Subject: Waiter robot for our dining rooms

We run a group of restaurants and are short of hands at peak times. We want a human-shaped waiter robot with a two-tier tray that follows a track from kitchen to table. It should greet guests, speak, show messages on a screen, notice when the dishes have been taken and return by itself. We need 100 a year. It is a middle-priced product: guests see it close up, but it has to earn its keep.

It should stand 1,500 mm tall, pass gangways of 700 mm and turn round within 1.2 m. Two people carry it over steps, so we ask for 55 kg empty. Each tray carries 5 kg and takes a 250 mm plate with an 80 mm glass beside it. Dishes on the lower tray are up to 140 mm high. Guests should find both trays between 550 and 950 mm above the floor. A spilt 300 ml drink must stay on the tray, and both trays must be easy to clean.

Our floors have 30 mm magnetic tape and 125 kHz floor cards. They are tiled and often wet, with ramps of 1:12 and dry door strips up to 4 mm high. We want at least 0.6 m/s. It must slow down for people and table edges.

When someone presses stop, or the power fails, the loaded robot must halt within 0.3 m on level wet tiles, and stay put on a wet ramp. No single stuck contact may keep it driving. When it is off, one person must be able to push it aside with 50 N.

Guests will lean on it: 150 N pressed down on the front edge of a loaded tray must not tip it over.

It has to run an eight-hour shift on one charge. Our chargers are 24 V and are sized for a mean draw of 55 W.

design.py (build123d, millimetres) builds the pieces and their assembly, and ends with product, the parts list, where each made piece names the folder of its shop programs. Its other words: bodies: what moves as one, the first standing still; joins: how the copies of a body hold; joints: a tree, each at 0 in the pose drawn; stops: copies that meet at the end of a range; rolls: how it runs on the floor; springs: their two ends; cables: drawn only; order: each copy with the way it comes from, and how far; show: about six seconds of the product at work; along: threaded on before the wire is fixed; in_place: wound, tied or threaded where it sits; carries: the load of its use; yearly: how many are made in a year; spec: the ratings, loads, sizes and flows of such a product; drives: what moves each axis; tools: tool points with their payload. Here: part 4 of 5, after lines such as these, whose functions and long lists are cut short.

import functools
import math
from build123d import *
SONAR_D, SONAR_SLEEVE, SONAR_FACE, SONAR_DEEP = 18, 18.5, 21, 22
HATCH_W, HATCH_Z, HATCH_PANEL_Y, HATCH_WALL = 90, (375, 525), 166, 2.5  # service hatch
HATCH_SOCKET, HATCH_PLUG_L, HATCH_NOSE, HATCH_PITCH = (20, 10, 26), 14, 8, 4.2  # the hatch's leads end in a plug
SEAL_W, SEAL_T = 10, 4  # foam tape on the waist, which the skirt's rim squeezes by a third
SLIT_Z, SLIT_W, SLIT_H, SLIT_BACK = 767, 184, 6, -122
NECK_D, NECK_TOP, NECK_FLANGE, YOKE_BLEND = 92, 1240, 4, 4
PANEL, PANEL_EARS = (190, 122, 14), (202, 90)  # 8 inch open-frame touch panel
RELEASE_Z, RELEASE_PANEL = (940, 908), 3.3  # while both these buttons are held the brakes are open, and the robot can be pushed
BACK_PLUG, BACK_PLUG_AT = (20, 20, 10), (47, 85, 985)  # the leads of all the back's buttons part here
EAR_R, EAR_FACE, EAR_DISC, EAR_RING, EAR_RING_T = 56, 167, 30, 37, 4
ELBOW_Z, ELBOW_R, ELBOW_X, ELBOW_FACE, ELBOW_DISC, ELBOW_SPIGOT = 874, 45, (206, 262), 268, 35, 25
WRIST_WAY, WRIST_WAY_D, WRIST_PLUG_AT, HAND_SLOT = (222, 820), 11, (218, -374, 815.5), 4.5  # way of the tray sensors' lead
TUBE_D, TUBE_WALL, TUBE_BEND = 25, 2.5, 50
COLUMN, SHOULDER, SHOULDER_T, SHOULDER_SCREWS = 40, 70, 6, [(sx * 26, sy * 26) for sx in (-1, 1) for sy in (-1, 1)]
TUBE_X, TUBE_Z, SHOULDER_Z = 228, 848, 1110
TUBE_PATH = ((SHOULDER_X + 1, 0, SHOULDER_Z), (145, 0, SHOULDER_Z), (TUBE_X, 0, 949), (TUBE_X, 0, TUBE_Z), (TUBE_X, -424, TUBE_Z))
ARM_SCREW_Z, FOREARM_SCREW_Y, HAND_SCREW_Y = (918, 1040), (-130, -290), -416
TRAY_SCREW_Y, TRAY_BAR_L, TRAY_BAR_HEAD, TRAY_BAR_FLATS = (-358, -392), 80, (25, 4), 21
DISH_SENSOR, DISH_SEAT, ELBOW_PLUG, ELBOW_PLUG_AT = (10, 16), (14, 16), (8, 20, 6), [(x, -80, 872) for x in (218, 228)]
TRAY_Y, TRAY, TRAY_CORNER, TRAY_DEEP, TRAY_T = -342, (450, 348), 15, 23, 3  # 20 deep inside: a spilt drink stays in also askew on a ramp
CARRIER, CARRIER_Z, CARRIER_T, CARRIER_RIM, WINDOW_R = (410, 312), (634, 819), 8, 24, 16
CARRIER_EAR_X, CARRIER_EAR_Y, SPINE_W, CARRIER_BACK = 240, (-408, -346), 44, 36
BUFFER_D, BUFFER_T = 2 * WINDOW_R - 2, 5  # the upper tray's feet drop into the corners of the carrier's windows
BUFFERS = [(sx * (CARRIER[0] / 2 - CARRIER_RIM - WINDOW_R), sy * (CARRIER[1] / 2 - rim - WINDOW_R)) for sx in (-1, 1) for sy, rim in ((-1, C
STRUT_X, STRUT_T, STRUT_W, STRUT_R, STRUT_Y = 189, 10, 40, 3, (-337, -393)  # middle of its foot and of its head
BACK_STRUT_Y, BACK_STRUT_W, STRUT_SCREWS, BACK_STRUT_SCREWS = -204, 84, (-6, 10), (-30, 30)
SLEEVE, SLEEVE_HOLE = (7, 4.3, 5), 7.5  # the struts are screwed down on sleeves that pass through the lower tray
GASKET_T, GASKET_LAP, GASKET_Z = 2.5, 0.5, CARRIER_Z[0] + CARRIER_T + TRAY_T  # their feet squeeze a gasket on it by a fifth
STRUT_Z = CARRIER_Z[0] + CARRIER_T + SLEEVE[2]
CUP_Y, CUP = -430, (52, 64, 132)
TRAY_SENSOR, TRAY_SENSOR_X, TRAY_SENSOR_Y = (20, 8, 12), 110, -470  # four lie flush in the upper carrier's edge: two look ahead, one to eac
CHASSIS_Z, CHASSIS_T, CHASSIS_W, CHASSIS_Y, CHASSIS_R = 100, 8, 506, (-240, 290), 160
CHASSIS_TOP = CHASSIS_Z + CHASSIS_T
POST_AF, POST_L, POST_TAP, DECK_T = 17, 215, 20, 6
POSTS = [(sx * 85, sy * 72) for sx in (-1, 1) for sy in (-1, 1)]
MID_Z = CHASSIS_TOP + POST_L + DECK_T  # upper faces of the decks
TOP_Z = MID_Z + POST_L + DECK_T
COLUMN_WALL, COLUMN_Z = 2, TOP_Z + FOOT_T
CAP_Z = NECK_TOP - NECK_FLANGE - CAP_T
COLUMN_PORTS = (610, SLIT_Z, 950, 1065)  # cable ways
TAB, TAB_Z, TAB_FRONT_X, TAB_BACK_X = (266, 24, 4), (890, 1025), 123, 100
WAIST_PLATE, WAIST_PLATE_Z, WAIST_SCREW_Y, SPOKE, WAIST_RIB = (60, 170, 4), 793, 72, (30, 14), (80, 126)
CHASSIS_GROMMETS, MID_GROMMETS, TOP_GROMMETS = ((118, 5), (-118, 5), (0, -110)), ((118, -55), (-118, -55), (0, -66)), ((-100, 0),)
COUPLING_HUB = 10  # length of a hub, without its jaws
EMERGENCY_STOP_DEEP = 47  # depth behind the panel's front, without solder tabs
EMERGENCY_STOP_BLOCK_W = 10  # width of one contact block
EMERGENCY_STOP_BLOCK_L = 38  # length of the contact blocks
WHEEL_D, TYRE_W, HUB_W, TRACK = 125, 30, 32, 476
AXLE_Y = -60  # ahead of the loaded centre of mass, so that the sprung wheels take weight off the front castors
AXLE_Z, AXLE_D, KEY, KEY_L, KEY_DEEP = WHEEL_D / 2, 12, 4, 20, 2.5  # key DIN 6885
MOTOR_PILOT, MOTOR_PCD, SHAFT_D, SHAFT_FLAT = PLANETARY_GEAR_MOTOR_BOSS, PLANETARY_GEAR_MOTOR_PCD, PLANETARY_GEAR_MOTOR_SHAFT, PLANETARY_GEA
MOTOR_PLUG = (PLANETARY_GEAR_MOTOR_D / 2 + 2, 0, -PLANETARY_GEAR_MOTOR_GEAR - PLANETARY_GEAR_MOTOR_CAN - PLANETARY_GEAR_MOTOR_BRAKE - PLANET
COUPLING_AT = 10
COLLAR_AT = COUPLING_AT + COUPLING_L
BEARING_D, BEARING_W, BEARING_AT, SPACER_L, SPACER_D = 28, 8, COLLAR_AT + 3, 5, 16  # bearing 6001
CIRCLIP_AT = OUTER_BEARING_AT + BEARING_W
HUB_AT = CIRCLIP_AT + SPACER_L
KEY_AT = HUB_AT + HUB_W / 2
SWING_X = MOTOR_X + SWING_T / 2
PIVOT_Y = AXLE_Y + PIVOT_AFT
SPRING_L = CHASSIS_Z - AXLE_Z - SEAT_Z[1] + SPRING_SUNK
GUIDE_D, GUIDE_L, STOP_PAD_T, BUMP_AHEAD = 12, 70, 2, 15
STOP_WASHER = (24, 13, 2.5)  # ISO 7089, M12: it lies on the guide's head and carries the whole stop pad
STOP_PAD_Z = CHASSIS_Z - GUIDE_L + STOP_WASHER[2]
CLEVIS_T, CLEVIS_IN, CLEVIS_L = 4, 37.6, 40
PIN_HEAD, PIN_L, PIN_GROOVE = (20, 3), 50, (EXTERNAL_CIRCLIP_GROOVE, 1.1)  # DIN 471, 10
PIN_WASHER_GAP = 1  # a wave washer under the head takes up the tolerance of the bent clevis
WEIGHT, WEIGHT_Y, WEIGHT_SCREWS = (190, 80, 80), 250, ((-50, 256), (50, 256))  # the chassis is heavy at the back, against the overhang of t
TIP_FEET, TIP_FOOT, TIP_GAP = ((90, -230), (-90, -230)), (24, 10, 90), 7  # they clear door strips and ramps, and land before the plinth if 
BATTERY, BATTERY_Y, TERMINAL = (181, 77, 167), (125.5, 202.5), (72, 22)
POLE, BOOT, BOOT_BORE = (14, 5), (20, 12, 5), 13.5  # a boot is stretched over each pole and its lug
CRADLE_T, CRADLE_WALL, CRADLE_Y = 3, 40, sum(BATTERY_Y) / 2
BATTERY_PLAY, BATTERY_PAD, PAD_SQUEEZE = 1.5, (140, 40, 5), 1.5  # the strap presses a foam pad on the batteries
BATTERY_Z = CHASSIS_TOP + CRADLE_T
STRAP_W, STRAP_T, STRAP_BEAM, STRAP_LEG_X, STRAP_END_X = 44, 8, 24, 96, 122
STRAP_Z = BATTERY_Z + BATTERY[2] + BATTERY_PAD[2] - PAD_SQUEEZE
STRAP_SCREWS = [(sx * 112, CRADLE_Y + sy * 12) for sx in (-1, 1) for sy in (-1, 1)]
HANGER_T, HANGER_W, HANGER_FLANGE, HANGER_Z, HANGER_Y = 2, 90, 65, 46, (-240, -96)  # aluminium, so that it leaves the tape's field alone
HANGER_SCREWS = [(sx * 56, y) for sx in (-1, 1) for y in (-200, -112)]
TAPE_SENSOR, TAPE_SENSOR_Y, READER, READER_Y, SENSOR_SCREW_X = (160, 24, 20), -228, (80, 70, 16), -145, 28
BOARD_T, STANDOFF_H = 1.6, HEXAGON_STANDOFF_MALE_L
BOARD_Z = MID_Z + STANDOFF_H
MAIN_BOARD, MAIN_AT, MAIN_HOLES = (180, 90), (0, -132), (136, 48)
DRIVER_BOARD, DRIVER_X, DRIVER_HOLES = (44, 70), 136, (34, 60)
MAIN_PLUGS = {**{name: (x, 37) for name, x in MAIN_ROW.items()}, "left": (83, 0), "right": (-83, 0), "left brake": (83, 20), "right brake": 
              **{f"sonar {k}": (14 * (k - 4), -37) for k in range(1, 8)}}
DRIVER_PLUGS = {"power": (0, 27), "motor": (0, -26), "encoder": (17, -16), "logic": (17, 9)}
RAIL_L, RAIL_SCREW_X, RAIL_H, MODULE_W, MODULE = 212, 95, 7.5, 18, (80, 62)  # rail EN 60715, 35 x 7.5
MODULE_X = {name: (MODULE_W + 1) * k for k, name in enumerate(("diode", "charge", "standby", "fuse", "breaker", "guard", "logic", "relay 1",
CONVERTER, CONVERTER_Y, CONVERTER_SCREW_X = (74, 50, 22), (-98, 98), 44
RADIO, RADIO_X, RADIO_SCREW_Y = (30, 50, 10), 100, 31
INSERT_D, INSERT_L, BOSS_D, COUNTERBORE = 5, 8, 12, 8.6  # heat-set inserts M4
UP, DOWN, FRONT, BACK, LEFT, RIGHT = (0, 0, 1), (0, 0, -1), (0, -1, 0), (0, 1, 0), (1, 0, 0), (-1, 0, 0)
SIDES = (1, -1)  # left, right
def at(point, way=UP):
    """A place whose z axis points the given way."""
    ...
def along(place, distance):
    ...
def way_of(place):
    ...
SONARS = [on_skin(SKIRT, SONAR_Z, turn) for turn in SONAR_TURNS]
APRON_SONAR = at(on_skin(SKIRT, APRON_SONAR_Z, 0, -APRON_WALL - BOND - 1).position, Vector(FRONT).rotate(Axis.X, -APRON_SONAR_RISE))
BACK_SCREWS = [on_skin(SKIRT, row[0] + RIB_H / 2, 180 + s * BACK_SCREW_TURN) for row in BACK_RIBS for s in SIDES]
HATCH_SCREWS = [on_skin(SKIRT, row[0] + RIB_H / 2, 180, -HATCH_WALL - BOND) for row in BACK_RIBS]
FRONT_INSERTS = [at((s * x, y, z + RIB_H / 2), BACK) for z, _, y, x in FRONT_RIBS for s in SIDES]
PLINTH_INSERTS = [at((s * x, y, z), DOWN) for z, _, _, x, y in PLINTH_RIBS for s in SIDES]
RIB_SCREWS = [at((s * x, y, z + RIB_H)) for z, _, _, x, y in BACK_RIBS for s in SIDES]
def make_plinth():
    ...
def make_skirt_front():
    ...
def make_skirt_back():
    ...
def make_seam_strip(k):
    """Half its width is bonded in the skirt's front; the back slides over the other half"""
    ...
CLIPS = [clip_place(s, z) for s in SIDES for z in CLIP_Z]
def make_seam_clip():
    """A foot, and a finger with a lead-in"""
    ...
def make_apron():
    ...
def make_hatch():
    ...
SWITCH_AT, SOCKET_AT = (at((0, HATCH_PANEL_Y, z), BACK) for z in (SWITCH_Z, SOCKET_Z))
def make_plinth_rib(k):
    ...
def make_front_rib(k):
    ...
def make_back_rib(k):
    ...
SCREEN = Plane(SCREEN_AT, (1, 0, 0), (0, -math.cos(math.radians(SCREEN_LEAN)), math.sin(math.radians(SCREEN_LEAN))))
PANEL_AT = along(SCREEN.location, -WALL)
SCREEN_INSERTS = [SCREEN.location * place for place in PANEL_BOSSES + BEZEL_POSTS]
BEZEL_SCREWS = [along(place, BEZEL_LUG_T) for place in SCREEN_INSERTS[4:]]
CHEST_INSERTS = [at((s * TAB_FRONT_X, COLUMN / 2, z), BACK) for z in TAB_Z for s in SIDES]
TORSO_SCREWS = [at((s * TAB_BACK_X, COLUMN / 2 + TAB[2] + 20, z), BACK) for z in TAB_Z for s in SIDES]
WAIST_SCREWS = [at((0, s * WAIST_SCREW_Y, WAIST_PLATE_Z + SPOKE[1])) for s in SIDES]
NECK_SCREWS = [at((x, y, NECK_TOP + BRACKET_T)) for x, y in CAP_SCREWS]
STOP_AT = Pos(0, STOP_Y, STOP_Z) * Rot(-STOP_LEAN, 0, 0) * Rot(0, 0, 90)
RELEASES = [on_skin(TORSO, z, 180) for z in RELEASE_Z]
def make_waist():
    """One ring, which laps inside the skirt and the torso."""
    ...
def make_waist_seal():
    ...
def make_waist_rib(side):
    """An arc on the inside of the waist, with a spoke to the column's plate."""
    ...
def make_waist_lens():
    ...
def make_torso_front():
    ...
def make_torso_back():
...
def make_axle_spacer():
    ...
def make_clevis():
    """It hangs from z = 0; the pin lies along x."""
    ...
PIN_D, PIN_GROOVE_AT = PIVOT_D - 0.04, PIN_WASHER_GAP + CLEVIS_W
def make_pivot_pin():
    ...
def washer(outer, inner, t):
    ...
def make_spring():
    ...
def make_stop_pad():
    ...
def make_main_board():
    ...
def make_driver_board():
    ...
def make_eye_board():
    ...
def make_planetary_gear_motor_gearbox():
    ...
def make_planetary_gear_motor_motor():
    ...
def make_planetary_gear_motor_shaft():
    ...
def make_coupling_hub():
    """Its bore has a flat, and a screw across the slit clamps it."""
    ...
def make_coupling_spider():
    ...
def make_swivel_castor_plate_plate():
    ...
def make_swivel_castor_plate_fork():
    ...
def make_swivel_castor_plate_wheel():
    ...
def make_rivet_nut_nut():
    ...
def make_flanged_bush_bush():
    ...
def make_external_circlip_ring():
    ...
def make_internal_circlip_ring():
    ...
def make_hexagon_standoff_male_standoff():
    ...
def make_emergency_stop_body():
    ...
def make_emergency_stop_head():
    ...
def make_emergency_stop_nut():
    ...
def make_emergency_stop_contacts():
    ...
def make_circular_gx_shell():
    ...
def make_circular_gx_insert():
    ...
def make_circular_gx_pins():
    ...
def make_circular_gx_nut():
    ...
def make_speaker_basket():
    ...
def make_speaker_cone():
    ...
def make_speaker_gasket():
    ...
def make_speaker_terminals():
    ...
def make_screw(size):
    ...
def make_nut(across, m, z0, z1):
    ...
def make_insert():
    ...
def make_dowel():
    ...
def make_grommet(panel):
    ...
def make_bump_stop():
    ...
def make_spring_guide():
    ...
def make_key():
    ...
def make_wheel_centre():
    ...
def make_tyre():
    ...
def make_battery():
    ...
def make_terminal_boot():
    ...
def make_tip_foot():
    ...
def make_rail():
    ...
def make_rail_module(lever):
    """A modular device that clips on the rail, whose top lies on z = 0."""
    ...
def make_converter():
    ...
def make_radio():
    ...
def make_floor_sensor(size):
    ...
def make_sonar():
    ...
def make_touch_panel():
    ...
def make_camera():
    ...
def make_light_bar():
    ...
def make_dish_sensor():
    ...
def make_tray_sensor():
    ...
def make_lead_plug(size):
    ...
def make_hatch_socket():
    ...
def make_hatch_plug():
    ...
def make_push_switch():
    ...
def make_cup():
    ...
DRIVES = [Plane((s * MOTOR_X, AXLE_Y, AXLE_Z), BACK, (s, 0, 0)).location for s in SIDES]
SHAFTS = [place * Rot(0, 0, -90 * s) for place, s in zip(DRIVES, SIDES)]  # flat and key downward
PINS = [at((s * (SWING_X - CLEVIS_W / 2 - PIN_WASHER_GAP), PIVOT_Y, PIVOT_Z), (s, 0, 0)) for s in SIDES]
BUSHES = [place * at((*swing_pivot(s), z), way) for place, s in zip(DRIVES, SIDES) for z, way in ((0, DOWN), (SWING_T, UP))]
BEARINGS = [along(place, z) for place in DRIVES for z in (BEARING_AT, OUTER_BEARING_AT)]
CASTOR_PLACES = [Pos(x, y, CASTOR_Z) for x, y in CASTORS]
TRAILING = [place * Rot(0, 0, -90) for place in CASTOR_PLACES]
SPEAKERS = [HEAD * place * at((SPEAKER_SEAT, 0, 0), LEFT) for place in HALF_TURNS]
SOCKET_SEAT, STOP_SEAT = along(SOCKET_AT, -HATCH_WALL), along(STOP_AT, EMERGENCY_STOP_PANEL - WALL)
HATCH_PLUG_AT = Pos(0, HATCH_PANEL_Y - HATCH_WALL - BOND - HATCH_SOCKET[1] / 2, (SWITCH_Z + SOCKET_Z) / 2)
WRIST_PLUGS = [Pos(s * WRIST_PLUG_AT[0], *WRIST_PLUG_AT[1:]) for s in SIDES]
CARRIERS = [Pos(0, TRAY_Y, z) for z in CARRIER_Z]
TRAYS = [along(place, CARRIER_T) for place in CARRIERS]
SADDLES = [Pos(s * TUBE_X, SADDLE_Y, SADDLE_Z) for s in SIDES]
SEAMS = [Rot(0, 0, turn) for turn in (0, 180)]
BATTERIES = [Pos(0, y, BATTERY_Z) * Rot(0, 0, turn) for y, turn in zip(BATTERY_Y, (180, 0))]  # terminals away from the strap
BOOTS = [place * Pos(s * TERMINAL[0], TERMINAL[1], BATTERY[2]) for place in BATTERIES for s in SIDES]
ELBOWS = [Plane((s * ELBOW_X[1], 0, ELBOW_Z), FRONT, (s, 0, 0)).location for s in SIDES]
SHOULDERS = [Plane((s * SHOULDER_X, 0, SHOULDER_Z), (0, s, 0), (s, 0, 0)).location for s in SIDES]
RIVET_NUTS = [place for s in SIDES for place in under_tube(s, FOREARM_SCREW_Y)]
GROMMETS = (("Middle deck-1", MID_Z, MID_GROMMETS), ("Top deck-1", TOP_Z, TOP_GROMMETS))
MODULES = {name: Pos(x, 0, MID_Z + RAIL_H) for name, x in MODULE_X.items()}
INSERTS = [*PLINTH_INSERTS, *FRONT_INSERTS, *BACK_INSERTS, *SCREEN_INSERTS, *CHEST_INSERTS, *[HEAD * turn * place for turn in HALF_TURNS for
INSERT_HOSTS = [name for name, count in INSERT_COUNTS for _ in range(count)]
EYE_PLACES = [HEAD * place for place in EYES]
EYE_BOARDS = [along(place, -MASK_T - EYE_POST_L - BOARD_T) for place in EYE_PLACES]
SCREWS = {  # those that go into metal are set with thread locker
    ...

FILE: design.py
    "Wheel screw": ("ISO4762 M5x12", [along(place, HUB_AT + HUB_W + 1) for place in DRIVES]),
    "Strap screw": ("ISO7380 M5x16", [at((x, y, MID_Z + STRAP_T)) for x, y in STRAP_SCREWS]),
    "Post screw": ("ISO7380 M8x25", [at((x, y, CHASSIS_Z), DOWN) for x, y in POSTS]),
    "Post stud": ("ROD M8x35", [at((x, y, MID_Z + (35 - DECK_T) / 2)) for x, y in POSTS]),
    "Board screw": ("ISO7045 M3x6", [at((x, y, BOARD_Z + BOARD_T)) for x, y in BOARD_XY]),
    "Rail screw": ("ISO7380 M4x8", [at((x, y, MID_Z + 1)) for x, y in RAIL_XY]),
    "Converter screw": ("ISO7045 M4x8", [at((x, y, TOP_Z + 2)) for x, y in CONVERTER_XY]),
    "Plinth screw": ("ISO4762 M4x16", [along(place, CHASSIS_T) for place in PLINTH_INSERTS]),
    "Sensor screw": ("ISO4762 M4x8", [at((x, y, HANGER_Z + HANGER_T)) for x, y in SENSOR_XY]),
    "Hanger screw": ("ISO4762 M5x10", [at((x, y, CHASSIS_Z - HANGER_T), DOWN) for x, y in HANGER_SCREWS]),
    "Foot screw": ("ISO7380 M8x25", [at((x, y, COLUMN_Z)) for x, y in POSTS]),
    "Front skirt screw": ("ISO4762 M4x12", [along(place, DECK_T) for place in FRONT_INSERTS]),
    "Rib screw": ("ISO4762 M4x30", RIB_SCREWS),
    "Back skirt screw": ("ISO7380 M4x10", BACK_SCREWS),
    "Hatch screw": ("ISO7380 M4x12", [along(place, 0.05) for place in HATCH_SCREWS]),
    "Waist screw": ("ISO7045 M4x20", WAIST_SCREWS),
    "Shoulder screw": ("ISO4762 M6x12", [place * Pos(x, y, SHOULDER_T) for place in SHOULDERS for x, y in SHOULDER_SCREWS]),
    "Bezel screw": ("ISO7045 M4x20", BEZEL_SCREWS),
    "Panel screw": ("ISO7045 M4x8", [along(place, 2) for place in SCREEN_INSERTS[:4]]),
    "Chest screw": ("ISO7045 M4x12", [along(place, TAB[2]) for place in CHEST_INSERTS]),
    "Torso screw": ("ISO7045 M4x25", TORSO_SCREWS),
    "Neck screw": ("ISO4762 M4x16", NECK_SCREWS),
    "Eye screw": ("TAPPING 2.9x9.5", [place * along(post, BOARD_T) for place in EYE_PLACES for post in EYE_POSTS]),
    "Face screw": ("ISO7045 M4x12", [HEAD * place for place in FACE_SCREWS]),
    "Head screw": ("ISO7045 M4x20", [HEAD * place for place in HEAD_SCREWS]),
    "Arm screw": ("ISO7045 M4x40", [place for s in SIDES for place in arm_screws(s)]),
    "Forearm screw": ("ISO7045 M4x16", [place for s in SIDES for place in under_tube(s, FOREARM_SCREW_Y, 6)]),
    "Strut foot screw": ("ISO10642 M4x25", [CARRIERS[0] * place for place in strut_screws(0)]),
    "Strut screw": ("ISO10642 M4x20", [CARRIERS[1] * place for place in strut_screws(1)]),
    "Saddle screw": ("ISO10642 M4x20", [place * SADDLE_SCREW for place in SADDLES]),
    "Tray screw": ("ISO7380 M6x35", [CARRIERS[1] * place for place in EAR_SCREWS]),
    "Hand screw": ("ISO7045 M4x16", [place for s in SIDES for place in under_tube(s, [HAND_SCREW_Y], 6)]),
}


def screws(name):
    size, places = SCREWS[name]
    return copies(make_screw(size), places)


def copies(piece, places):
    return [place * piece for place in places]


if __name__ == "__main__":
    assembly = Compound(children=[
        # Chassis
        Location((0, 0, CHASSIS_Z)) * make_chassis_plate(),  # Chassis plate-1
        Location((0, WEIGHT_Y, CHASSIS_Z - WEIGHT[2])) * make_counterweight(),  # Counterweight-1
        *screws("Counterweight screw"),  # Counterweight screw
        *copies(make_swivel_castor_plate_plate(), CASTOR_PLACES),  # Castor plate
        *copies(make_swivel_castor_plate_fork(), TRAILING),  # Castor fork
        *copies(make_swivel_castor_plate_wheel(), TRAILING),  # Castor wheel
        *screws("Castor screw"),  # Castor screw
        *copies(make_tip_foot(), [Pos(x, y, TIP_GAP) for x, y in TIP_FEET]),  # Tip foot
        *copies(make_nut(13, 8, 0, 6.8), [at((x, y, CHASSIS_Z), DOWN) for x, y in TIP_FEET]),  # Tip foot nut
        *copies(make_grommet(CHASSIS_T), [Pos(x, y, CHASSIS_TOP) for x, y in CHASSIS_GROMMETS]),  # Chassis grommet
        *copies(make_post(), [Pos(x, y, z) for z in (CHASSIS_TOP, MID_Z) for x, y in POSTS]),  # Post
        *screws("Post screw"),  # Post screw
        *screws("Post stud"),  # Post stud
        Location((0, 0, MID_Z)) * make_deck(0),  # Middle deck-1
        Location((0, 0, TOP_Z)) * make_deck(1),  # Top deck-1
        *copies(make_grommet(DECK_T), [Pos(x, y, z) for _, z, spots in GROMMETS for x, y in spots]),  # Grommet
        # Drives
        *copies(make_clevis(), [Pos(s * SWING_X, PIVOT_Y, CHASSIS_Z) for s in SIDES]),  # Clevis
        *copies(make_dowel(), [Pos(x, y, CHASSIS_Z - CLEVIS_T) for x, y in DOWEL_XY]),  # Clevis dowel
        *screws("Clevis screw"),  # Clevis screw
        *copies(make_pivot_pin(), PINS),  # Pivot pin
        *copies(washer(18, 10.5, PIN_WASHER_GAP), PINS),  # Pin washer
        *copies(make_external_circlip_ring(), [along(place, PIN_GROOVE_AT + 0.05) for place in PINS]),  # Pin circlip
        DRIVES[0] * make_swing_arm(1),  # Left swing arm-1
        DRIVES[1] * make_swing_arm(-1),  # Right swing arm-1
        *copies(make_flanged_bush_bush(), BUSHES),  # Pivot bush
        *copies(make_planetary_gear_motor_gearbox(), DRIVES),  # Gearbox
        *copies(make_planetary_gear_motor_motor(), DRIVES),  # Motor
        *copies(make_planetary_gear_motor_shaft(), SHAFTS),  # Motor shaft
        *screws("Motor screw"),  # Motor screw
        *copies(make_bearing_block(), DRIVES),  # Bearing block
        *screws("Block screw"),  # Block screw
        *copies(washer(BEARING_D, 17.3, BEARING_W), BEARINGS),  # Bearing outer ring
        *copies(washer(17.1, AXLE_D, BEARING_W), BEARINGS),  # Bearing inner ring
        *copies(make_internal_circlip_ring(), [along(place, CIRCLIP_AT + 0.05) for place in DRIVES]),  # Bearing circlip
        *copies(make_axle(), SHAFTS),  # Axle
        *copies(make_coupling_hub(), [along(place, COUPLING_AT) for place in SHAFTS]),  # Coupling motor hub
        *copies(make_coupling_spider(), [along(place, COUPLING_AT + COUPLING_HUB) for place in SHAFTS]),  # Coupling spider
        *copies(make_coupling_hub(), [along(place, COLLAR_AT) * Rot(180, 0, 0) for place in SHAFTS]),  # Coupling axle hub
        *copies(make_axle_spacer(), [along(place, BEARING_W) for place in BEARINGS]),  # Axle spacer
        *copies(make_key(), [place * Plane((AXLE_D / 2 - KEY_DEEP, 0, KEY_AT), UP, LEFT).location for place in SHAFTS]),  # Key
        *copies(make_wheel_centre(), [along(place, KEY_AT) for place in SHAFTS]),  # Wheel centre
        *copies(make_tyre(), [along(place, KEY_AT) for place in SHAFTS]),  # Tyre
        *copies(washer(15, 5.3, 1), [along(place, HUB_AT + HUB_W) for place in DRIVES]),  # Wheel washer
        *screws("Wheel screw"),  # Wheel screw
        *copies(make_spring(), [Pos(x, y, CHASSIS_Z - SPRING_L) for x, y in GUIDE_XY]),  # Spring
        *copies(make_spring_guide(), [at((x, y, CHASSIS_Z), DOWN) for x, y in GUIDE_XY]),  # Spring guide
        *copies(make_nut(16, 10, 0, 5), [Pos(x, y, CHASSIS_TOP) for x, y in GUIDE_XY]),  # Guide nut
        *copies(washer(*STOP_WASHER), [Pos(x, y, CHASSIS_Z - GUIDE_L) for x, y in GUIDE_XY]),  # Stop washer
        *copies(make_stop_pad(), [Pos(x, y, STOP_PAD_Z) for x, y in GUIDE_XY]),  # Stop pad
        *copies(make_bump_stop(), [Pos(s * SWING_X, AXLE_Y - BUMP_AHEAD, CHASSIS_Z) for s in SIDES]),  # Bump stop
        # Electrics
        Location((0, CRADLE_Y, CHASSIS_TOP)) * make_battery_cradle(),  # Battery cradle-1
        *copies(make_battery(), BATTERIES),  # Battery
        *copies(make_terminal_boot(), BOOTS),  # Terminal boot
        Location((0, CRADLE_Y, STRAP_Z)) * make_battery_strap(),  # Battery strap-1
        Location((0, CRADLE_Y, STRAP_Z - BATTERY_PAD[2])) * make_battery_pad(),  # Battery pad-1
        *screws("Strap screw"),  # Strap screw
        *copies(make_hexagon_standoff_male_standoff(), [Pos(x, y, MID_Z) for x, y in BOARD_XY]),  # Standoff
        Location((*MAIN_AT, BOARD_Z)) * make_main_board(),  # Main board-1
        *copies(make_driver_board(), [Pos(s * DRIVER_X, 0, BOARD_Z) for s in SIDES]),  # Driver board
        *screws("Board screw"),  # Board screw
        Location((0, 0, MID_Z)) * make_rail(),  # Rail-1
        *screws("Rail screw"),  # Rail screw
        MODULES["diode"] * make_rail_module(False),  # Charge diode-1
        MODULES["charge"] * make_rail_module(False),  # Charge fuse holder-1
        MODULES["standby"] * make_rail_module(False),  # Standby fuse holder-1
        MODULES["fuse"] * make_rail_module(False),  # Fuse holder-1
        MODULES["breaker"] * make_rail_module(True),  # Breaker-1
        MODULES["guard"] * make_rail_module(False),  # Battery guard-1
        *copies(make_rail_module(False), [MODULES["relay 1"], MODULES["relay 2"]]),  # Drive relay
        MODULES["precharge"] * make_rail_module(False),  # Precharge resistor-1
        MODULES["block"] * make_rail_module(False),  # Distribution block-1
        MODULES["logic"] * make_rail_module(False),  # Logic fuse holder-1
        Location((0, CONVERTER_Y[0], TOP_Z)) * make_converter(),  # Converter 12 V-1
        Location((0, CONVERTER_Y[1], TOP_Z)) * make_converter(),  # Converter 5 V-1
        Location((RADIO_X, 0, TOP_Z)) * make_radio(),  # Radio-1
        *screws("Converter screw"),  # Converter screw
        Location((0, 0, HANGER_Z)) * make_sensor_hanger(),  # Sensor hanger-1
        Location((0, TAPE_SENSOR_Y, HANGER_Z)) * make_floor_sensor(TAPE_SENSOR),  # Tape sensor-1
        Location((0, READER_Y, HANGER_Z)) * make_floor_sensor(READER),  # Card reader-1
        *screws("Sensor screw"),  # Sensor screw
        *screws("Hanger screw"),  # Hanger screw
        # Column
        Location((0, 0, TOP_Z)) * make_column_foot(),  # Column foot-1
        Location((0, 0, COLUMN_Z)) * make_column(),  # Column-1
        Location((0, 0, CAP_Z)) * make_column_cap(),  # Column cap-1
        Location((0, 0, WAIST_PLATE_Z - WAIST_PLATE[2])) * make_waist_plate(),  # Waist plate-1
        *copies(make_frame_tab(), [Plane((0, COLUMN / 2, z), RIGHT, BACK).location for z in TAB_Z]),  # Frame tab
        *copies(make_shoulder_plate(), [along(place, -SHOULDER_T) for place in SHOULDERS]),  # Shoulder plate
        *screws("Foot screw"),  # Foot screw
        *copies(make_grommet(COLUMN_WALL), PORTS),  # Column grommet
        Location() * make_arm_tube(1),  # Left arm tube-1
        Location() * make_arm_tube(-1),  # Right arm tube-1
        *copies(make_arm_flange(), SHOULDERS),  # Arm flange
        *screws("Shoulder screw"),  # Shoulder screw
        *copies(make_rivet_nut_nut(), RIVET_NUTS),  # Rivet nut
        # Plinth and skirt
        Location() * make_plinth(),  # Plinth-1
        Location() * make_plinth_rib(0),  # Front plinth rib-1
        Location() * make_plinth_rib(1),  # Back plinth rib-1
        *screws("Plinth screw"),  # Plinth screw
        Location() * make_skirt_front(),  # Skirt front-1
        Location() * make_front_rib(0),  # Lower front rib-1
        Location() * make_front_rib(1),  # Upper front rib-1
        *screws("Front skirt screw"),  # Front skirt screw
        Location() * make_apron(),  # Apron-1
        *copies(make_sonar(), SONARS),  # Sonar
        APRON_SONAR * make_sonar(),  # Apron sonar-1
        *copies(make_seam_strip(0), SEAMS),  # Lower seam strip
        *copies(make_seam_strip(1), SEAMS),  # Upper seam strip
        *copies(make_seam_clip(), CLIPS),  # Seam clip
        Location() * make_skirt_back(),  # Skirt back-1
        Location() * make_back_rib(0),  # Lower back rib-1
        Location() * make_back_rib(1),  # Upper back rib-1
        *screws("Rib screw"),  # Rib screw
        *screws("Back skirt screw"),  # Back skirt screw
        Location() * make_hatch(),  # Hatch-1
        *screws("Hatch screw"),  # Hatch screw
        SWITCH_AT * make_push_switch(),  # Main switch-1
        SWITCH_AT * make_nut(25, 22, -HATCH_WALL - 3, -HATCH_WALL),  # Main switch nut-1
        SOCKET_SEAT * make_circular_gx_shell(),  # Charging socket-1
        SOCKET_SEAT * make_circular_gx_insert(),  # Charging socket insert-1
        SOCKET_SEAT * make_circular_gx_pins(),  # Charging socket pins-1
        along(SOCKET_SEAT, HATCH_WALL - 2) * make_circular_gx_nut(),  # Charging socket nut-1
        HATCH_PLUG_AT * make_hatch_socket(),  # Hatch socket-1
        HATCH_PLUG_AT * make_hatch_plug(),  # Hatch plug-1
        *copies(make_insert(), INSERTS),  # Insert
        # Waist and torso
        Location() * make_waist(),  # Waist-1
        Location() * make_waist_seal(),  # Waist seal-1
        Location() * make_waist_rib(-1),  # Front waist rib-1
        Location() * make_waist_rib(1),  # Back waist rib-1
        Location() * make_waist_lens(),  # Waist lens-1
        Location((0, SLIT_BACK, SLIT_Z)) * make_light_bar(),  # Light bar-1
        *screws("Waist screw"),  # Waist screw
        Location() * make_torso_front(),  # Torso front-1
        Location() * make_chest_rib(0),  # Lower chest rib-1
        Location() * make_chest_rib(1),  # Upper chest rib-1
        SCREEN.location * make_screen_bezel(),  # Screen bezel-1
        PANEL_AT * make_touch_panel(),  # Touch panel-1
        *screws("Panel screw"),  # Panel screw
        *screws("Bezel screw"),  # Bezel screw
        *screws("Chest screw"),  # Chest screw
        Location() * make_torso_back(),  # Torso back-1
        Location() * make_torso_rib(0),  # Lower torso rib-1
        Location() * make_torso_rib(1),  # Upper torso rib-1
        *screws("Torso screw"),  # Torso screw
        *copies(make_push_switch(), RELEASES),  # Release button
        *copies(make_nut(25, 22, -RELEASE_PANEL - 3, -RELEASE_PANEL), RELEASES),  # Release button nut
        Location(BACK_PLUG_AT) * make_lead_plug(BACK_PLUG),  # Back plug-1
        STOP_AT * make_stop_pod(),  # Stop pod-1
        STOP_AT * make_emergency_stop_body(),  # Stop button body-1
        STOP_AT * make_emergency_stop_head(),  # Stop button head-1
        STOP_SEAT * make_emergency_stop_nut(),  # Stop button nut-1
        STOP_AT * make_emergency_stop_contacts(),  # Stop button contacts-1
        Location() * make_neck(),  # Neck-1
        Location() * make_collar(),  # Collar-1
        # Head
        Location((0, 0, NECK_TOP)) * make_head_bracket(),  # Head bracket-1
        *screws("Neck screw"),  # Neck screw
        HEAD * make_head_front(),  # Head front-1
        HEAD * make_visor(),  # Visor-1
        *copies(make_face_rib(), [HEAD * turn for turn in HALF_TURNS]),  # Face rib
        *copies(make_eye_mask(), EYE_PLACES),  # Eye mask
        *copies(make_light_guide(), EYE_PLACES),  # Light guide
        *copies(make_eye_board(), EYE_BOARDS),  # Eye board
        *screws("Eye screw"),  # Eye screw
        HEAD * CAMERA_AT * make_camera(),  # Camera-1
        *screws("Face screw"),  # Face screw
        HEAD * make_head_back(),  # Head back-1
        *copies(make_head_rib(), [HEAD * turn for turn in HALF_TURNS]),  # Head rib
        *screws("Head screw"),  # Head screw
        *copies(make_ear(), [HEAD * place for place in HALF_TURNS]),  # Ear
        *copies(make_ear_ring(), [HEAD * place * at((EAR_FACE, 0, 0), LEFT) for place in HALF_TURNS]),  # Ear ring
        *copies(make_ear_arch(-1), [HEAD * place for place in ARCHES]),  # Ear arch
        *copies(make_ear_arch(1), [HEAD * place for place in ARCHES]),  # Mirrored ear arch
        *copies(make_speaker_basket(), SPEAKERS),  # Speaker basket
        *copies(make_speaker_cone(), SPEAKERS),  # Speaker cone
        *copies(make_speaker_gasket(), SPEAKERS),  # Speaker gasket
        *copies(make_speaker_terminals(), SPEAKERS),  # Speaker terminals
        # Arms
        Location() * make_upper_arm_front(1),  # Left upper arm front-1
        Location() * make_upper_arm_front(-1),  # Right upper arm front-1
        Location() * make_upper_arm_back(1),  # Left upper arm back-1
        Location() * make_upper_arm_back(-1),  # Right upper arm back-1
        *screws("Arm screw"),  # Arm screw
        *copies(make_elbow_cap(), ELBOWS),  # Elbow cap
        *copies(make_elbow_ring(), [along(place, (ELBOW_FACE - ELBOW_X[1]) / 2) for place in ELBOWS]),  # Elbow ring
        Location() * make_forearm(1),  # Left forearm-1
        Location() * make_forearm(-1),  # Right forearm-1
        *copies(make_dish_sensor(), DISH_PLACES),  # Dish sensor
        *copies(make_lead_plug(ELBOW_PLUG), [Pos(*spot) for spot in ELBOW_PLUG_AT]),  # Elbow plug
        *copies(make_lead_plug(ELBOW_PLUG), WRIST_PLUGS),  # Wrist plug
        *screws("Forearm screw"),  # Forearm screw
        *copies(make_wrist_pad(), [place for s in SIDES for place in wrist_pads(s)]),  # Wrist pad
        Location() * make_hand(1),  # Left hand-1
        Location() * make_hand(-1),  # Right hand-1
        *screws("Hand screw"),  # Hand screw
        # Trays
        *copies(make_tray_bar(), [Plane((s * TUBE_X, TUBE_PATH[-1][1], TUBE_Z), RIGHT, BACK).location for s in SIDES]),  # Tray bar
        *copies(make_saddle(), SADDLES),  # Saddle
        *screws("Saddle screw"),  # Saddle screw
        *screws("Tray screw"),  # Tray screw
        CARRIERS[0] * make_carrier(0),  # Lower carrier-1
        CARRIERS[1] * make_carrier(1),  # Upper carrier-1
        *copies(make_tray_sensor(), [CARRIERS[1] * place for place in TRAY_SENSORS]),  # Tray sensor
        *copies(make_side_strut(), [Plane((s * STRUT_X, STRUT_Y[0], STRUT_Z), BACK, LEFT).location for s in SIDES]),  # Side strut
        Plane((0, BACK_STRUT_Y, STRUT_Z), LEFT, FRONT).location * make_back_strut(),  # Back strut-1
        *copies(washer(*SLEEVE), [TRAYS[0] * Pos(place.position) for place in strut_screws(0)]),  # Strut sleeve

        *copies(make_side_gasket(), [Pos(s * STRUT_X, STRUT_Y[0], GASKET_Z) * Rot(0, 0, -90) for s in SIDES]),  # Side gasket
        Location((0, BACK_STRUT_Y, GASKET_Z)) * make_back_gasket(),  # Back gasket-1
        *screws("Strut foot screw"),  # Strut foot screw
        *screws("Strut screw"),  # Strut screw
        *copies(make_buffer(), [TRAYS[1] * Pos(x, y, -BUFFER_T) for x, y in BUFFERS]),  # Tray buffer
        TRAYS[0] * make_lower_tray(),  # Lower tray-1
        TRAYS[1] * make_upper_tray(),  # Upper tray-1
        Location((0, CUP_Y, TRAYS[1].position.Z + TRAY_T)) * make_cup(),  # Cup-1
    ])


# ================================================================ product
WHITE, GREY, BLUE, BLACK = "#f4f4f4 paint", "#8e8e8e paint", "#3a7bd0 paint", "black paint"
STEEL, ALLOY, SHEET_ALLOY, TURNING_STEEL = "mild steel S235", "aluminium 6061-T6", "aluminium 5052-H32", "free-cutting steel 11SMnPb30"
HANDS = ("Left", "Right")


def made(material, finish, *names):
    return {name: {"folder": name.lower().replace(" ", "_"), "material": material, "finish": finish} for name in names}


def bought(what, material, finish, grams, **more):
    return {"bought": what, "material": material, "finish": finish, "grams": grams, **more}


def thread(male, d, pitch, z0, z1, x=0, y=0):
    return {"male": male, "d": d, "pitch": pitch, "from": [x, y, z0], "to": [x, y, z1]}


def named(name, *numbers):
    return [f"{name}-{k}" for k in numbers]


def some(name, count, lot=0):
    """The copies of the lot, where each lot has so many."""
    return named(name, *range(lot * count + 1, (lot + 1) * count + 1))


def put(names, way, travel):
    return {"put": [names] if isinstance(names, str) else names, "from": [round(v, 4) for v in way], "travel": travel}


def aside(name, steps, way, travel):
    return [{"group": name, "steps": [{"put": [steps[0]]}, *steps[1:]]}, put("@" + name, way, travel)]


def each(name, places, numbers, travel):
    """Steps that bring copies in along their own axes, those of one direction together."""
    ways = {}
    for k in numbers:
        ways.setdefault(tuple(round(v, 4) + 0.0 for v in way_of(places[k - 1])), []).append(f"{name}-{k}")
    return [put(names, way, travel) for way, names in ways.items()]


def drive_in(name, count=None, lot=0, sunk=0):
    size, places = SCREWS[name]
    count = count or len(places)
    return each(name, places, range(lot * count + 1, (lot + 1) * count + 1), float(size.split("x")[1]) + 2 + sunk)


def melt_in(host):
    return each("Insert", INSERTS, [k + 1 for k, name in enumerate(INSERT_HOSTS) if name == host], INSERT_L + 2)


def with_inserts(host, way, travel, k=1):
    return aside(f"{host.lower()} {k}", [f"{host}-{k}", *melt_in(f"{host}-{k}")], way, travel)


def eye_steps(k):
    out = way_of(EYES[k - 1])
    return [put(f"Eye mask-{k}", out, 20), put(f"Light guide-{k}", -out, 20), put(f"Eye board-{k}", -out, 10), *drive_in("Eye screw", 2, k - 1)]


def arch_steps(half):
    return [put(copy, (s, 0, 0), 50) for copy, s in zip(ARCH_HALVES[half], SIDES)]


def drive_steps(k):
    side, hand, n = SIDES[k], HANDS[k], k + 1
    out, inward = (side, 0, 0), (-side, 0, 0)
    rings = [named("Bearing outer ring", j) + named("Bearing inner ring", j) for j in (2 * k + 1, 2 * k + 2)]
    axle_steps = [f"Axle-{n}", put([f"Coupling {part}-{n}" for part in ("motor hub", "spider", "axle hub")], inward, 14)]
    block_steps = [f"Bearing block-{n}", put(rings[0], out, 30), *aside(f"{hand} coupling", axle_steps, inward, 80), put(f"Axle spacer-{2 * k + 1}", out, 55), put(rings[1], out, 50), put(f"Bearing circlip-{n}", out, 40)]
    steps = [
        f"{hand} swing arm-1", *each("Pivot bush", BUSHES, (2 * k + 1, 2 * k + 2), 12), put([f"Gearbox-{n}", f"Motor-{n}", f"Motor shaft-{n}"], inward, 25), *drive_in("Motor screw", 4, k),
        *aside(f"{hand} axle", block_steps, out, 35), *drive_in("Block screw", 4, k), put(f"Axle spacer-{2 * k + 2}", out, 40), put(f"Key-{n}", DOWN, 6),
        put([f"Wheel centre-{n}", f"Tyre-{n}"], out, 36), put(f"Wheel washer-{n}", out, 5), *drive_in("Wheel screw", 1, k),
    ]
    return [put(f"Spring-{n}", DOWN, 10), *aside(f"{hand} drive", steps, DOWN, 100), *aside(f"{hand} pin", [f"Pivot pin-{n}", put(f"Pin washer-{n}", out, PIN_L + 2)], inward, PIN_L + 2), put(f"Pin circlip-{n}", out, 5),
            *aside(f"{hand} guide", [f"Spring guide-{n}", put(f"Stop washer-{n}", UP, 90), put(f"Stop pad-{n}", UP, 90)], DOWN, 90), put(f"Guide nut-{n}", UP, 12)]


def tube_steps(k):
    side, hand = SIDES[k], HANDS[k]
    steps = [f"{hand} arm tube-1", put(f"Arm flange-{k + 1}", (-side, 0, 0), 10), put(some("Rivet nut", 2, k), DOWN, 12)]
    return [*aside(f"{hand} arm tube", steps, (side, 0, 0), 20), *drive_in("Shoulder screw", 4, k)]


def arm_steps(k):
    side, hand, n = SIDES[k], HANDS[k], k + 1
    pads = [put(f"Wrist pad-{2 * k + j}", (side * way, 0, 0), 6) for j, way in ((1, -1), (2, 1))]
    sensors = each("Dish sensor", DISH_PLACES, (1, 2), DISH_SENSOR[1] + 2) if side > 0 else []
    plugs = [put(some("Elbow plug", 2), UP, 20)] if side > 0 else []
    return [
        *with_inserts(f"{hand} upper arm front", FRONT, 480), *aside(f"{hand} elbow", [f"Elbow cap-{n}", put(f"Elbow ring-{n}", (side, 0, 0), 8)], BACK, 60),
        put(f"{hand} upper arm back-1", BACK, 60), *drive_in("Arm screw", 2, k), *plugs, *aside(f"{hand} forearm", [f"{hand} forearm-1", *pads, *sensors], FRONT, 400), *drive_in("Forearm screw", 2, k, 25),
        put(f"Tray bar-{n}", FRONT, TRAY_BAR_L + 2), put(f"Saddle-{n}", DOWN, 15), *drive_in("Saddle screw", 1, k),
    ]


def cable(d, colour, *corners, start="base"):
    """A cable along straights from corner to corner, each bent to four diameters or to the radius that follows its place."""
    points = [Vector(*corner[:3]) for corner in corners]
    ways = [(b - a).normalized() for a, b in zip(points, points[1:])]
    through = [[start, points[0], ways[0]]]
    for corner, point, into, out in zip(corners[1:], points[1:], ways, ways[1:]):
        reach = (corner[3] if len(corner) > 3 else 4 * d) * math.tan(math.radians(into.get_angle(out)) / 2)
        if (point - into * reach - through[-1][1]).dot(into) > 1:
            through.append(["base", point - into * reach, into])
        through.append(["base", point + out * reach, out])
    if (points[-1] - through[-1][1]).length < 1:
        through.pop()
    through.append(["base", points[-1], ways[-1]])
    return {"d": d, "finish": f"{colour} plastic", "through": [[body, [round(v, 1) for v in point], [round(v, 3) for v in way]] for body, point, way in through]}


def rise(point, z):
    return point[0], point[1], z


def bridge(a, b, z):
    return a, rise(a, z), rise(b, z), b


def plug(name, shift=0):
    return MAIN_AT[0] + MAIN_PLUGS[name][0] + shift, MAIN_AT[1] + MAIN_PLUGS[name][1], BOARD_Z + BOARD_T


def driver(side, name):
    return side * DRIVER_X + DRIVER_PLUGS[name][0], DRIVER_PLUGS[name][1], BOARD_Z + BOARD_T


def terminal(name, end, shift=0):
    return MODULE_X[name] + shift, end * 31, MID_Z + RAIL_H + MODULE[1] - 18


def pole(k, side):
    return side * TERMINAL[0], BATTERY_Y[k] + (TERMINAL[1] if k else -TERMINAL[1]), BATTERY_Z + BATTERY[2] + POLE[1]


def trunk(name, x, y, z, shift=0):
    """From a plug of the main board up the inside of the column."""
    return plug(name, shift), rise(plug(name, shift), 440), (x, y, 510), (x, y, z)


def panel(x, y):
    return tuple((PANEL_AT * Pos(x, y, -PANEL[2])).position)


def to_panel(x, y):
    """From the column's port to the back of the touch panel."""
    end = panel(4 * x, y)
    return (x, -70, COLUMN_PORTS[2]), (4 * x, -70, end[2]), end


def from_panel(x):
    """From the back of the touch panel into the column."""
    start = panel(6 * x, 40)
    return start, (6 * x, -90, start[2]), (x, -50, COLUMN_PORTS[3]), (x, -4, COLUMN_PORTS[3])


def back_pin(k, end):
    """The eight poles of the back's plug, of which one is spare: end -1 is the frame's side."""
    x, y, z = BACK_PLUG_AT
    return x + 4.2 * (k // 2 - 1.5), y + end * BACK_PLUG[1] / 2, z + 4.2 * (k % 2 - 0.5)


def back_lead(name, d, k, shift):
    """From the main board up the column and out at its back, through a service loop of 200 to the plug."""
    port, y, (x, _, z) = COLUMN_PORTS[2] + shift, COLUMN / 2 + 22 + shift, back_pin(k, -1)
    return cable(d, "yellow", *trunk(name, shift, 4, port), (shift, y, port), (-90, y, port), (-90, y, z), (x, y, z), back_pin(k, -1))


def stop_lead(k):
    """From the plug through the pod to a terminal of the two contact blocks."""
    x, _, z = back_pin(k, 1)
    end, behind = ((STOP_AT * Pos((k // 2 - 0.5) * EMERGENCY_STOP_BLOCK_W, SIDES[k % 2] * (EMERGENCY_STOP_BLOCK_L / 2 - 5), 1 - EMERGENCY_STOP_DEEP - more)).position for more in (0, 16))
    return cable(2, "yellow", back_pin(k, 1), (x, 108, z), (behind.X, 108, behind.Z), tuple(behind), tuple(end))


def release_pin(k, more=0):
    """The terminals of the release buttons, two at each, or a point so far behind them."""
    return tuple((RELEASES[k // 2] * Pos(0, 0, -28 - more)).position + Vector(5 * SIDES[k % 2], 0, 0))


def release_lead(k):
    """From the plug to the first button, to the link between the buttons, and to the second."""
    (x, _, z), behind = back_pin(4 + k, 1), release_pin(k, 14)
    return cable(2, "yellow", back_pin(4 + k, 1), (x, 106, z), (x, 106, behind[2]), behind, release_pin(k))


def hatch_pin(k, x):
    return x, HATCH_PLUG_AT.position.Y, HATCH_PLUG_AT.position.Z + HATCH_PITCH * (2 - k)


def hatch_leads(k, d, colour, start, end):
    """From the frame through a hanging service loop to the plug, and from the socket to the switch or the charging socket."""
    x, (_, y, z), turn = -32 - 3 * k, hatch_pin(k, 0), HATCH_SOCKET[0] + 14
    loop = rise(start, 470), (x, 72, 470), (x, 72, 348), (x, 125, 348), (x, 125, z), (x, y, z)
    return cable(d, colour, start, *loop, hatch_pin(k, -HATCH_PLUG_L)), cable(d, colour, hatch_pin(k, HATCH_SOCKET[0]), (turn, y, z), (turn, end[1] - 18, z), (end[0], end[1] - 18, end[2]), end)


def converter(k, x):
    return x, CONVERTER_Y[k], TOP_Z + CONVERTER[2]


def sonar_lead(k, place):
    x, y = MID_GROMMETS[2][0] + 4.5 * math.cos(k), MID_GROMMETS[2][1] + 4.5 * math.sin(k)
    back = [tuple(along(place, -SONAR_DEEP - more).position) for more in (0, 25)]
    return cable(2, "black", *back, (x, y, 250), (x, y, 375), *bridge((x, y, 0), plug(f"sonar {k + 1}"), 375)[2:])


def drive_lead(k, d, colour, shift, end, z):
    """From the motor's rear, in a slack bow to the chassis' grommet, up through the deck's, and over to the end at the height z."""
    (x, y), (u, v), start = CHASSIS_GROMMETS[k], MID_GROMMETS[k], (DRIVES[k] * Pos(*MOTOR_PLUG)).position + Vector(0, 0, shift)
    y, v = y + shift, v + shift
    way = (start.X, y, start.Z, 20), (x, y, start.Z, 25), (x, y, 170), (u, v, 260)
    return cable(d, colour, tuple(start), *way, (u, v, z, 3 * d), (*rise(end, z), 3 * d), end, start=f"{HANDS[k].lower()} swing arm")


def floor_lead(name, y, z, shift):
    """From a sensor under the hanger through the grommets of chassis and deck."""
    (_, low), (_, high) = CHASSIS_GROMMETS[2], MID_GROMMETS[2]
    return cable(3, "grey", (0, y, HANGER_Z), (0, y, z), (shift, low, z), (shift, low, 150), (shift, high, 220), (shift, high, 365), rise(plug(name), 365), plug(name))


def tray_leads(k):
    """Up the column, along the outside of the arm's tube and through the wrist to a plug in the hand; from there under the carrier to two sensors."""
    side, port, beside, (x, y, z), half = SIDES[k], COLUMN_PORTS[3] - 4, TUBE_D / 2 + 2, WRIST_PLUG_AT, ELBOW_PLUG[1] / 2
    shoulder = (4, -44, port), (60, -44, port), (90, -beside, SHOULDER_Z + 2.4), (TUBE_PATH[1][0], -beside, SHOULDER_Z + 2.4)
    arm = *[(tube_x(height) + beside - 3, -beside, height) for height in (ARM_SCREW_Z[1], TUBE_PATH[2][2], 900)], (TUBE_X + 10, -28, 872), (TUBE_X + 10, -90, 864)
    wrist = (TUBE_X + beside + 1, -130, TUBE_Z), (TUBE_X + 12, -295, 826), (WRIST_WAY[0], -320, z + 1), (WRIST_WAY[0], -348, z + 1), (x, y + half, z)
    under, edge = CARRIER_Z[1] - 1.5, CARRIER[0] / 2 - TRAY_SENSOR[2] / 2
    out = (x, y - half, z), (x, CARRIER_EAR_Y[0] + 8, under, 6), (edge, CARRIER_EAR_Y[0] + 8, under, 6)
    ends = (TRAY_SENSOR_X, TRAY_Y - CARRIER[1] / 2 + TRAY_SENSOR[2] / 2), (edge, TRAY_SENSOR_Y)
    ahead = (edge, ends[0][1], under, 6), (ends[0][0] + 12, ends[0][1], under), (*ends[0], CARRIER_Z[1])
    aside = (edge, ends[1][1] + 12, under), (*ends[1], CARRIER_Z[1])

    def sided(*corners):
        return [(side * corner[0], *corner[1:]) for corner in corners]

    return cable(2.5, "grey", *trunk(f"tray {k + 1}", 4 * side, -9, port), *sided(*shoulder, *arm, *wrist)), *[cable(2, "grey", *sided(*out, *branch)) for branch in (ahead, aside)]


def dish_leads(k):
    """Up the column, along the outside of the left arm's tube to the plug at the elbow, and on to the sensor."""
    (x, y, z), half, shift, beside, port = ELBOW_PLUG_AT[k], ELBOW_PLUG[1] / 2, 2.2 * k - 1.1, TUBE_D / 2 + 2, COLUMN_PORTS[3] + 4
    shoulder = (-5 + shift, -48, port), (60, -48, port + shift), (90, -beside, SHOULDER_Z - 2 + shift), (TUBE_PATH[1][0] - 2 + shift, -beside, SHOULDER_Z - 2 + shift)
    arm = *[(tube_x(height) - beside + shift, -beside, height) for height in (ARM_SCREW_Z[1], TUBE_PATH[2][2], 900)], (TUBE_X - 10 + shift, -28, z), (x, -55, z)
    back = [tuple(along(DISH_PLACES[k], -DISH_SENSOR[1] - more).position) for more in (0, 4)]
    forearm = (x, y - half - 8, z, 6), (TUBE_X - beside, -112, z - 6, 6), (TUBE_X - beside, -130, back[1][2], 6), (*back[1], 6), back[0]
    return cable(2, "grey", *trunk(f"dish {k + 1}", -5 + shift, 1, port), *shoulder, *arm, (x, y + half, z)), cable(2, "grey", (x, y - half, z), *forearm)


SWITCH_BACK, SOCKET_BACK = HATCH_PANEL_Y - 28, HATCH_PANEL_Y - HATCH_WALL - 12
GEAR_MOTOR = "planetary gear motor 42 mm, 24 V, 110 rpm, 2.7 N m at 2.8 A, gears for 10 N m, with encoder and spring-applied brake 0.05 N m, 24 V 3 W"
CASTOR, WHEEL = "apparatus swivel castor, top plate 60 x 60, 75 x 25 rubber, 100 high, offset 24, 60 kg", "drive wheel 125 x 30, grooved non-marking rubber on aluminium, bore 12 with keyway, 100 kg"
COUPLING = "jaw coupling 25 x 30, clamp hubs with 8 mm D-bores, 5 N m rated, 10 peak"
RAIL_MODULES = [f"{name}-1" for name in ("Charge diode", "Charge fuse holder", "Standby fuse holder", "Fuse holder", "Breaker", "Battery guard", "Logic fuse holder", "Precharge resistor", "Distribution block")] + some("Drive relay", 2)
STOP_BUTTON, SWITCH, SOCKET = "emergency stop button 22 mm, 40 mm head, twist release, 2 NC", "latching main switch 22 mm, 24 V 5 A", "GX aviation connector, 16 mm panel socket, 3 pins, 125 V, 7 A"
RELEASE, HATCH_PLUG = "momentary push button 22 mm, 24 V 5 A", "keyed wire-to-wire connector, 5 poles at 4.2, 9 A"
SPEAKER, SPEAKER_PARTS = "small loudspeaker 40 x 5.5, 8 ohm, 1 W", ("basket", "cone", "gasket", "terminals")
SENSOR_THREADS = [thread(False, 4, 0.7, 0, -8, s * SENSOR_SCREW_X) for s in SIDES]
ARCH_HALVES = {"front": ("Ear arch-1", "Mirrored ear arch-2"), "back": ("Mirrored ear arch-1", "Ear arch-2")}  # left, right
WELDS = ["Column foot-1", "Waist plate-1", "Frame tab-1", "Frame tab-2", "Shoulder plate-1", "Shoulder plate-2", "Column cap-1"]

product = {
    "name": "Track-guided waiter robot with a two-tier tray",
    "yearly": 100,
    "pieces": {
        **made("ABS", WHITE, "Skirt front", "Skirt back", "Torso front", "Torso back", "Head front", "Head back", "Screen bezel", "Ear", "Elbow cap", "Stop pod"),
        **made("ABS", WHITE, *[f"{hand} {part}" for hand in HANDS for part in ("forearm", "hand")]),
        **made("PETG", WHITE, *[f"{hand} upper arm {part}" for hand in HANDS for part in ("front", "back")]),
        **made("ABS", GREY, "Plinth", "Hatch", "Waist", "Neck"),
        **made("ABS", BLUE, "Apron", "Collar", "Ear ring", "Ear arch", "Mirrored ear arch", "Elbow ring", "Wrist pad"),
        **made("PETG", "black plastic", "Eye mask", "Front plinth rib", "Back plinth rib", "Front waist rib", "Back waist rib", "Face rib", "Head rib", "Lower seam strip", "Upper seam strip", "Seam clip", "Battery strap"),
        **made("PETG", "black plastic", *[f"{tier} {part} rib" for tier in ("Lower", "Upper") for part in ("front", "back", "chest", "torso")]),
        **made("PC", "#606060 plastic", "Visor"),
        **made("PETG", "#2f9fe8 plastic", "Light guide"),
        **made("PETG", "#2a5590 plastic", "Waist lens"),
        **made("copolyester", "#b4b4b4 plastic", "Lower tray", "Upper tray"),
        **made(SHEET_ALLOY, GREY, "Lower carrier", "Upper carrier", "Back strut"),
        **made(SHEET_ALLOY, "#e4e4e4 paint", "Side strut"),
        **made(SHEET_ALLOY, "aluminium", "Sensor hanger", "Middle deck", "Top deck", "Head bracket"),
        **made(SHEET_ALLOY, BLACK, "Chassis plate", "Battery cradle"),
        **made(ALLOY, "aluminium", "Left swing arm", "Right swing arm", "Saddle", "Tray bar", "Post"),
        **made(STEEL, BLACK, "Counterweight", "Arm flange"),
        **made("structural steel S355", BLACK, "Left arm tube", "Right arm tube"),
        **made(STEEL, BLACK, "Column", "Column foot", "Column cap", "Waist plate", "Frame tab", "Shoulder plate"),
        **made(STEEL, "zinc steel", "Clevis"),
        **made(TURNING_STEEL, "zinc steel", "Bearing block", "Axle spacer"),
        **made("steel C45", "blackened steel", "Axle"),
        **made("steel C45", "zinc steel", "Pivot pin"),
        **made("spring steel", "blackened steel", "Spring"),
        **made("rubber", "black rubber", "Stop pad", "Tray buffer"),
        **made("silicone", "#b4b4b4 rubber", "Side gasket", "Back gasket"),
        **made("foam", "black", "Battery pad"),
        **made("FR4", "green", "Main board", "Driver board", "Eye board"),
        **{name: {"bought": size} for name, (size, _) in SCREWS.items()},
        "Pin washer": bought("wave spring washer 10.5 x 18, strip 0.3, 1.8 high when free", "spring steel", "blackened spring steel", 0.4),
        "Clevis dowel": {"bought": "ISO2338 4x12"},
        "Guide nut": {"bought": "ISO4035 M10"},
        "Stop washer": {"bought": "ISO7089 M12"},
        "Tip foot": bought("levelling foot, fixed base 24, stainless stud M8 x 90, 100 kg", "stainless steel 304", "stainless steel", 42, threads=[thread(True, 8, 1.25, TIP_FOOT[1], sum(TIP_FOOT[1:]))]),
        "Tip foot nut": {"bought": "ISO4032 M8"},
        "Strut sleeve": bought("plain round spacer M4 x 5, bore 4.3, outside 7, stainless", "stainless steel 304", "stainless steel", 1),
        "Rivet nut": bought("blind rivet nut M4, reduced head, sheet 0.5-3, steel", "zinc steel", "zinc steel", 1.1, threads=[thread(False, 4, 0.7, -5.5, -10)]),
        "Insert": {"bought": "INSERT M4x8"},
        "Bump stop": {"bought": "FOOT 10x3"},
        "Bearing outer ring": {"bought": "BEARING 6001"},
        "Bearing inner ring": {"bought": "BEARING 6001"},
        "Bearing circlip": bought("bore circlip DIN 472 28 x 1.2, groove 29.4 x 1.3", "spring steel", "blackened spring steel", 1.8),
        "Pin circlip": bought("shaft circlip DIN 471 10 x 1, groove 9.6 x 1.1", "spring steel", "blackened spring steel", 0.4),
        "Key": bought("parallel key DIN6885 A 4 x 4 x 20, steel C45", "steel C45", "bright steel", 2.4),
        "Wheel washer": bought("large or penny washer ISO7093 M5, 15 x 1, zinc steel", "zinc steel", "zinc steel", 1.2),
        "Pivot bush": bought("flanged plain bush 10 x 12 x 10, flange 18, plastic", "filled pa6 with solid lubricant", "dark grey plastic", 0.7),
        "Spring guide": bought("shoulder screw 12 x 70, M10, ISO 7379, 12.9", "alloy steel 12.9", "blackened steel", 88, threads=[thread(True, 10, 1.5, 0, -16)]),
        "Standoff": bought("male-female hexagon standoff M3 x 8 + 6, 5.5 across flats, brass", "brass", "brass", 1.8, threads=[thread(True, 3, 0.5, -0.75, -6), thread(False, 3, 0.5, 8, 2)]),
        "Grommet": bought("nylon snap bushing for a 20 mm hole in a 6 mm panel", "PA6", "black plastic", 1.2, flexible=True),
        "Chassis grommet": bought("nylon snap bushing for a 20 mm hole in an 8 mm panel", "PA6", "black plastic", 1.3, flexible=True),
        "Column grommet": bought("nylon snap bushing for a 20 mm hole in a 2 mm panel", "PA6", "black plastic", 1, flexible=True),
        "Waist seal": bought(f"self-adhesive closed-cell EPDM foam tape, {SEAL_W} x {SEAL_T}, 1030 long", "foam", "dark grey", 5),
        "Elbow plug": bought("keyed wire-to-wire plug and socket, 3 poles, 3 A", "PA6", "black plastic", 1),
        "Wrist plug": bought("keyed wire-to-wire plug and socket, 4 poles, 2 A", "PA6", "black plastic", 1),
        "Back plug": bought("keyed wire-to-wire plug and socket, 8 poles, 3 A", "PA6", "black plastic", 4),
        "Hatch socket": bought(HATCH_PLUG + ", socket with adhesive base", "PA6", "white plastic", 4),
        "Hatch plug": bought(HATCH_PLUG + ", plug", "PA6", "white plastic", 3),
        "Motor": bought(GEAR_MOTOR, "zinc steel", "grey zinc steel", 460),
        "Gearbox": bought(GEAR_MOTOR, "steel and zinc", "steel", 350, threads=[thread(False, 4, 0.7, 0, -8, round(x, 3), round(y, 3)) for x, y in bolt_circle(MOTOR_PCD)]),
        "Motor shaft": bought(GEAR_MOTOR, "steel C45", "steel", 12),
        "Coupling motor hub": bought(COUPLING, "aluminium", "aluminium", 15),
        "Coupling axle hub": bought(COUPLING, "aluminium", "aluminium", 15),
        "Coupling spider": bought(COUPLING, "polyurethane", "red plastic", 2),
        "Wheel centre": bought(WHEEL, "aluminium", "aluminium", 320),
        "Tyre": bought(WHEEL, "rubber", "#707070 rubber", 130),
        "Castor plate": bought(CASTOR, "zinc steel", "zinc steel", 86),
        "Castor fork": bought(CASTOR, "zinc steel", "zinc steel", 150),
        "Castor wheel": bought(CASTOR, "rubber", "grey", 87),
        "Battery": bought("sealed lead-acid battery 12 V 22 Ah, 181 x 77 x 167", "ABS", "dark grey plastic", 6200),
        "Terminal boot": bought("insulating boot for a 14 mm battery terminal", "rubber", "black rubber", 3),
        "Rail": bought(f"top-hat rail EN 60715, 35 x 7.5, {RAIL_L} long", "zinc steel", "zinc steel", 70),
        "Fuse holder": bought("rail fuse holder with 10 x 38 fuse, 20 A DC", "PA6", "light grey plastic", 70),
        "Charge fuse holder": bought("rail fuse holder with 10 x 38 fuse, 6 A DC", "PA6", "light grey plastic", 70),
        "Logic fuse holder": bought("rail fuse holder with 10 x 38 fuse, 4 A DC", "PA6", "light grey plastic", 70),
        "Standby fuse holder": bought("rail fuse holder with 10 x 38 fuse, 1 A DC", "PA6", "light grey plastic", 70),
        "Battery guard": bought("rail low-voltage disconnect, solid state, 24 V 30 A, opens under 22 V, remote on-off input, 1 mA standby", "PA6", "blue plastic", 90),
        "Precharge resistor": bought("rail resistor module, 47 ohm 15 W, with thermal fuse", "PA6", "light grey plastic", 50),
        "Charge diode": bought("rail blocking diode module, Schottky, 60 V 10 A", "PA6", "light grey plastic", 60),
        "Breaker": bought("miniature circuit breaker, 1 pole, 16 A, 60 V DC", "PA6", "white plastic", 110),
        "Drive relay": bought("rail safety relay with force-guided contacts EN 61810-3, coil 12 V DC, two make and one break contact, 16 A at 30 V DC", "PA6", "light grey plastic", 110),
        "Distribution block": bought("rail distribution block, 3 poles, 32 A", "PA6", "blue plastic", 80),
        "Converter 12 V": bought("potted DC-DC converter, 24 V to 12 V, 3 A", "aluminium", "aluminium", 150),
        "Converter 5 V": bought("potted DC-DC converter, 24 V to 5 V, 5 A", "aluminium", "aluminium", 150),
        "Radio": bought("2.4 GHz wireless network module, USB, 5 V 1 W", "ABS", "black plastic", 25),
        "Tape sensor": bought("magnetic guide tape sensor, 16 points, 12 V 0.6 W", "aluminium", "black", 150, threads=SENSOR_THREADS),
        "Card reader": bought("RFID floor card reader, 125 kHz, 12 V 1 W", "ABS", "dark grey plastic", 110, threads=SENSOR_THREADS),
        "Sonar": bought("ultrasonic range sensor in a rubber sleeve, 40 kHz, one signal wire, for an 18 mm hole, 5 V 0.1 W", "rubber", "#303030 plastic", 9),  # only its sleeve is rubber
        "Apron sonar": bought("ultrasonic range sensor in a rubber sleeve, 200 kHz, beam 14 degrees, to 1.5 m, one signal wire, for an 18 mm hole, 5 V 0.1 W", "rubber", "#303030 plastic", 9),
        "Dish sensor": bought("infrared time-of-flight presence sensor, 8 x 8 zones over 90 degrees, switching output, 10 mm barrel, 5 V 0.3 W", "ABS", "black plastic", 3),
        "Tray sensor": bought("infrared time-of-flight obstacle sensor, 8 x 8 zones over 60 x 60 degrees, to 1 m, switching output, 20 x 12 x 8, 5 V 0.3 W", "ABS", "black plastic", 3),
        "Touch panel": bought("8 inch open-frame Android touch panel with audio amplifier, 5 V 10 W", "glass", "#1c3f78 plastic", 420),
        "Camera": bought("USB camera module with microphone, 5 V 0.8 W", "ABS", "black plastic", 12),
        "Speaker basket": bought(SPEAKER, "zinc steel", "zinc steel", 10.3),
        "Speaker cone": bought(SPEAKER, "paper or polyester film", "black", 0.32, flexible=True),
        "Speaker gasket": bought(SPEAKER, "grey board", "grey", 0.18),
        "Speaker terminals": bought(SPEAKER, "epoxy board with solder pads", "green", 0.074),
        "Light bar": bought("self-adhesive LED light bar, blue, 12 V 1 W", "aluminium", "white plastic", 10),
        "Stop button body": bought(STOP_BUTTON, "pa6", "yellow plastic", 14, threads=[thread(True, 22, 1.5, -13, -0.5)]),
        "Stop button head": bought(STOP_BUTTON, "pa6", "red plastic", 14),
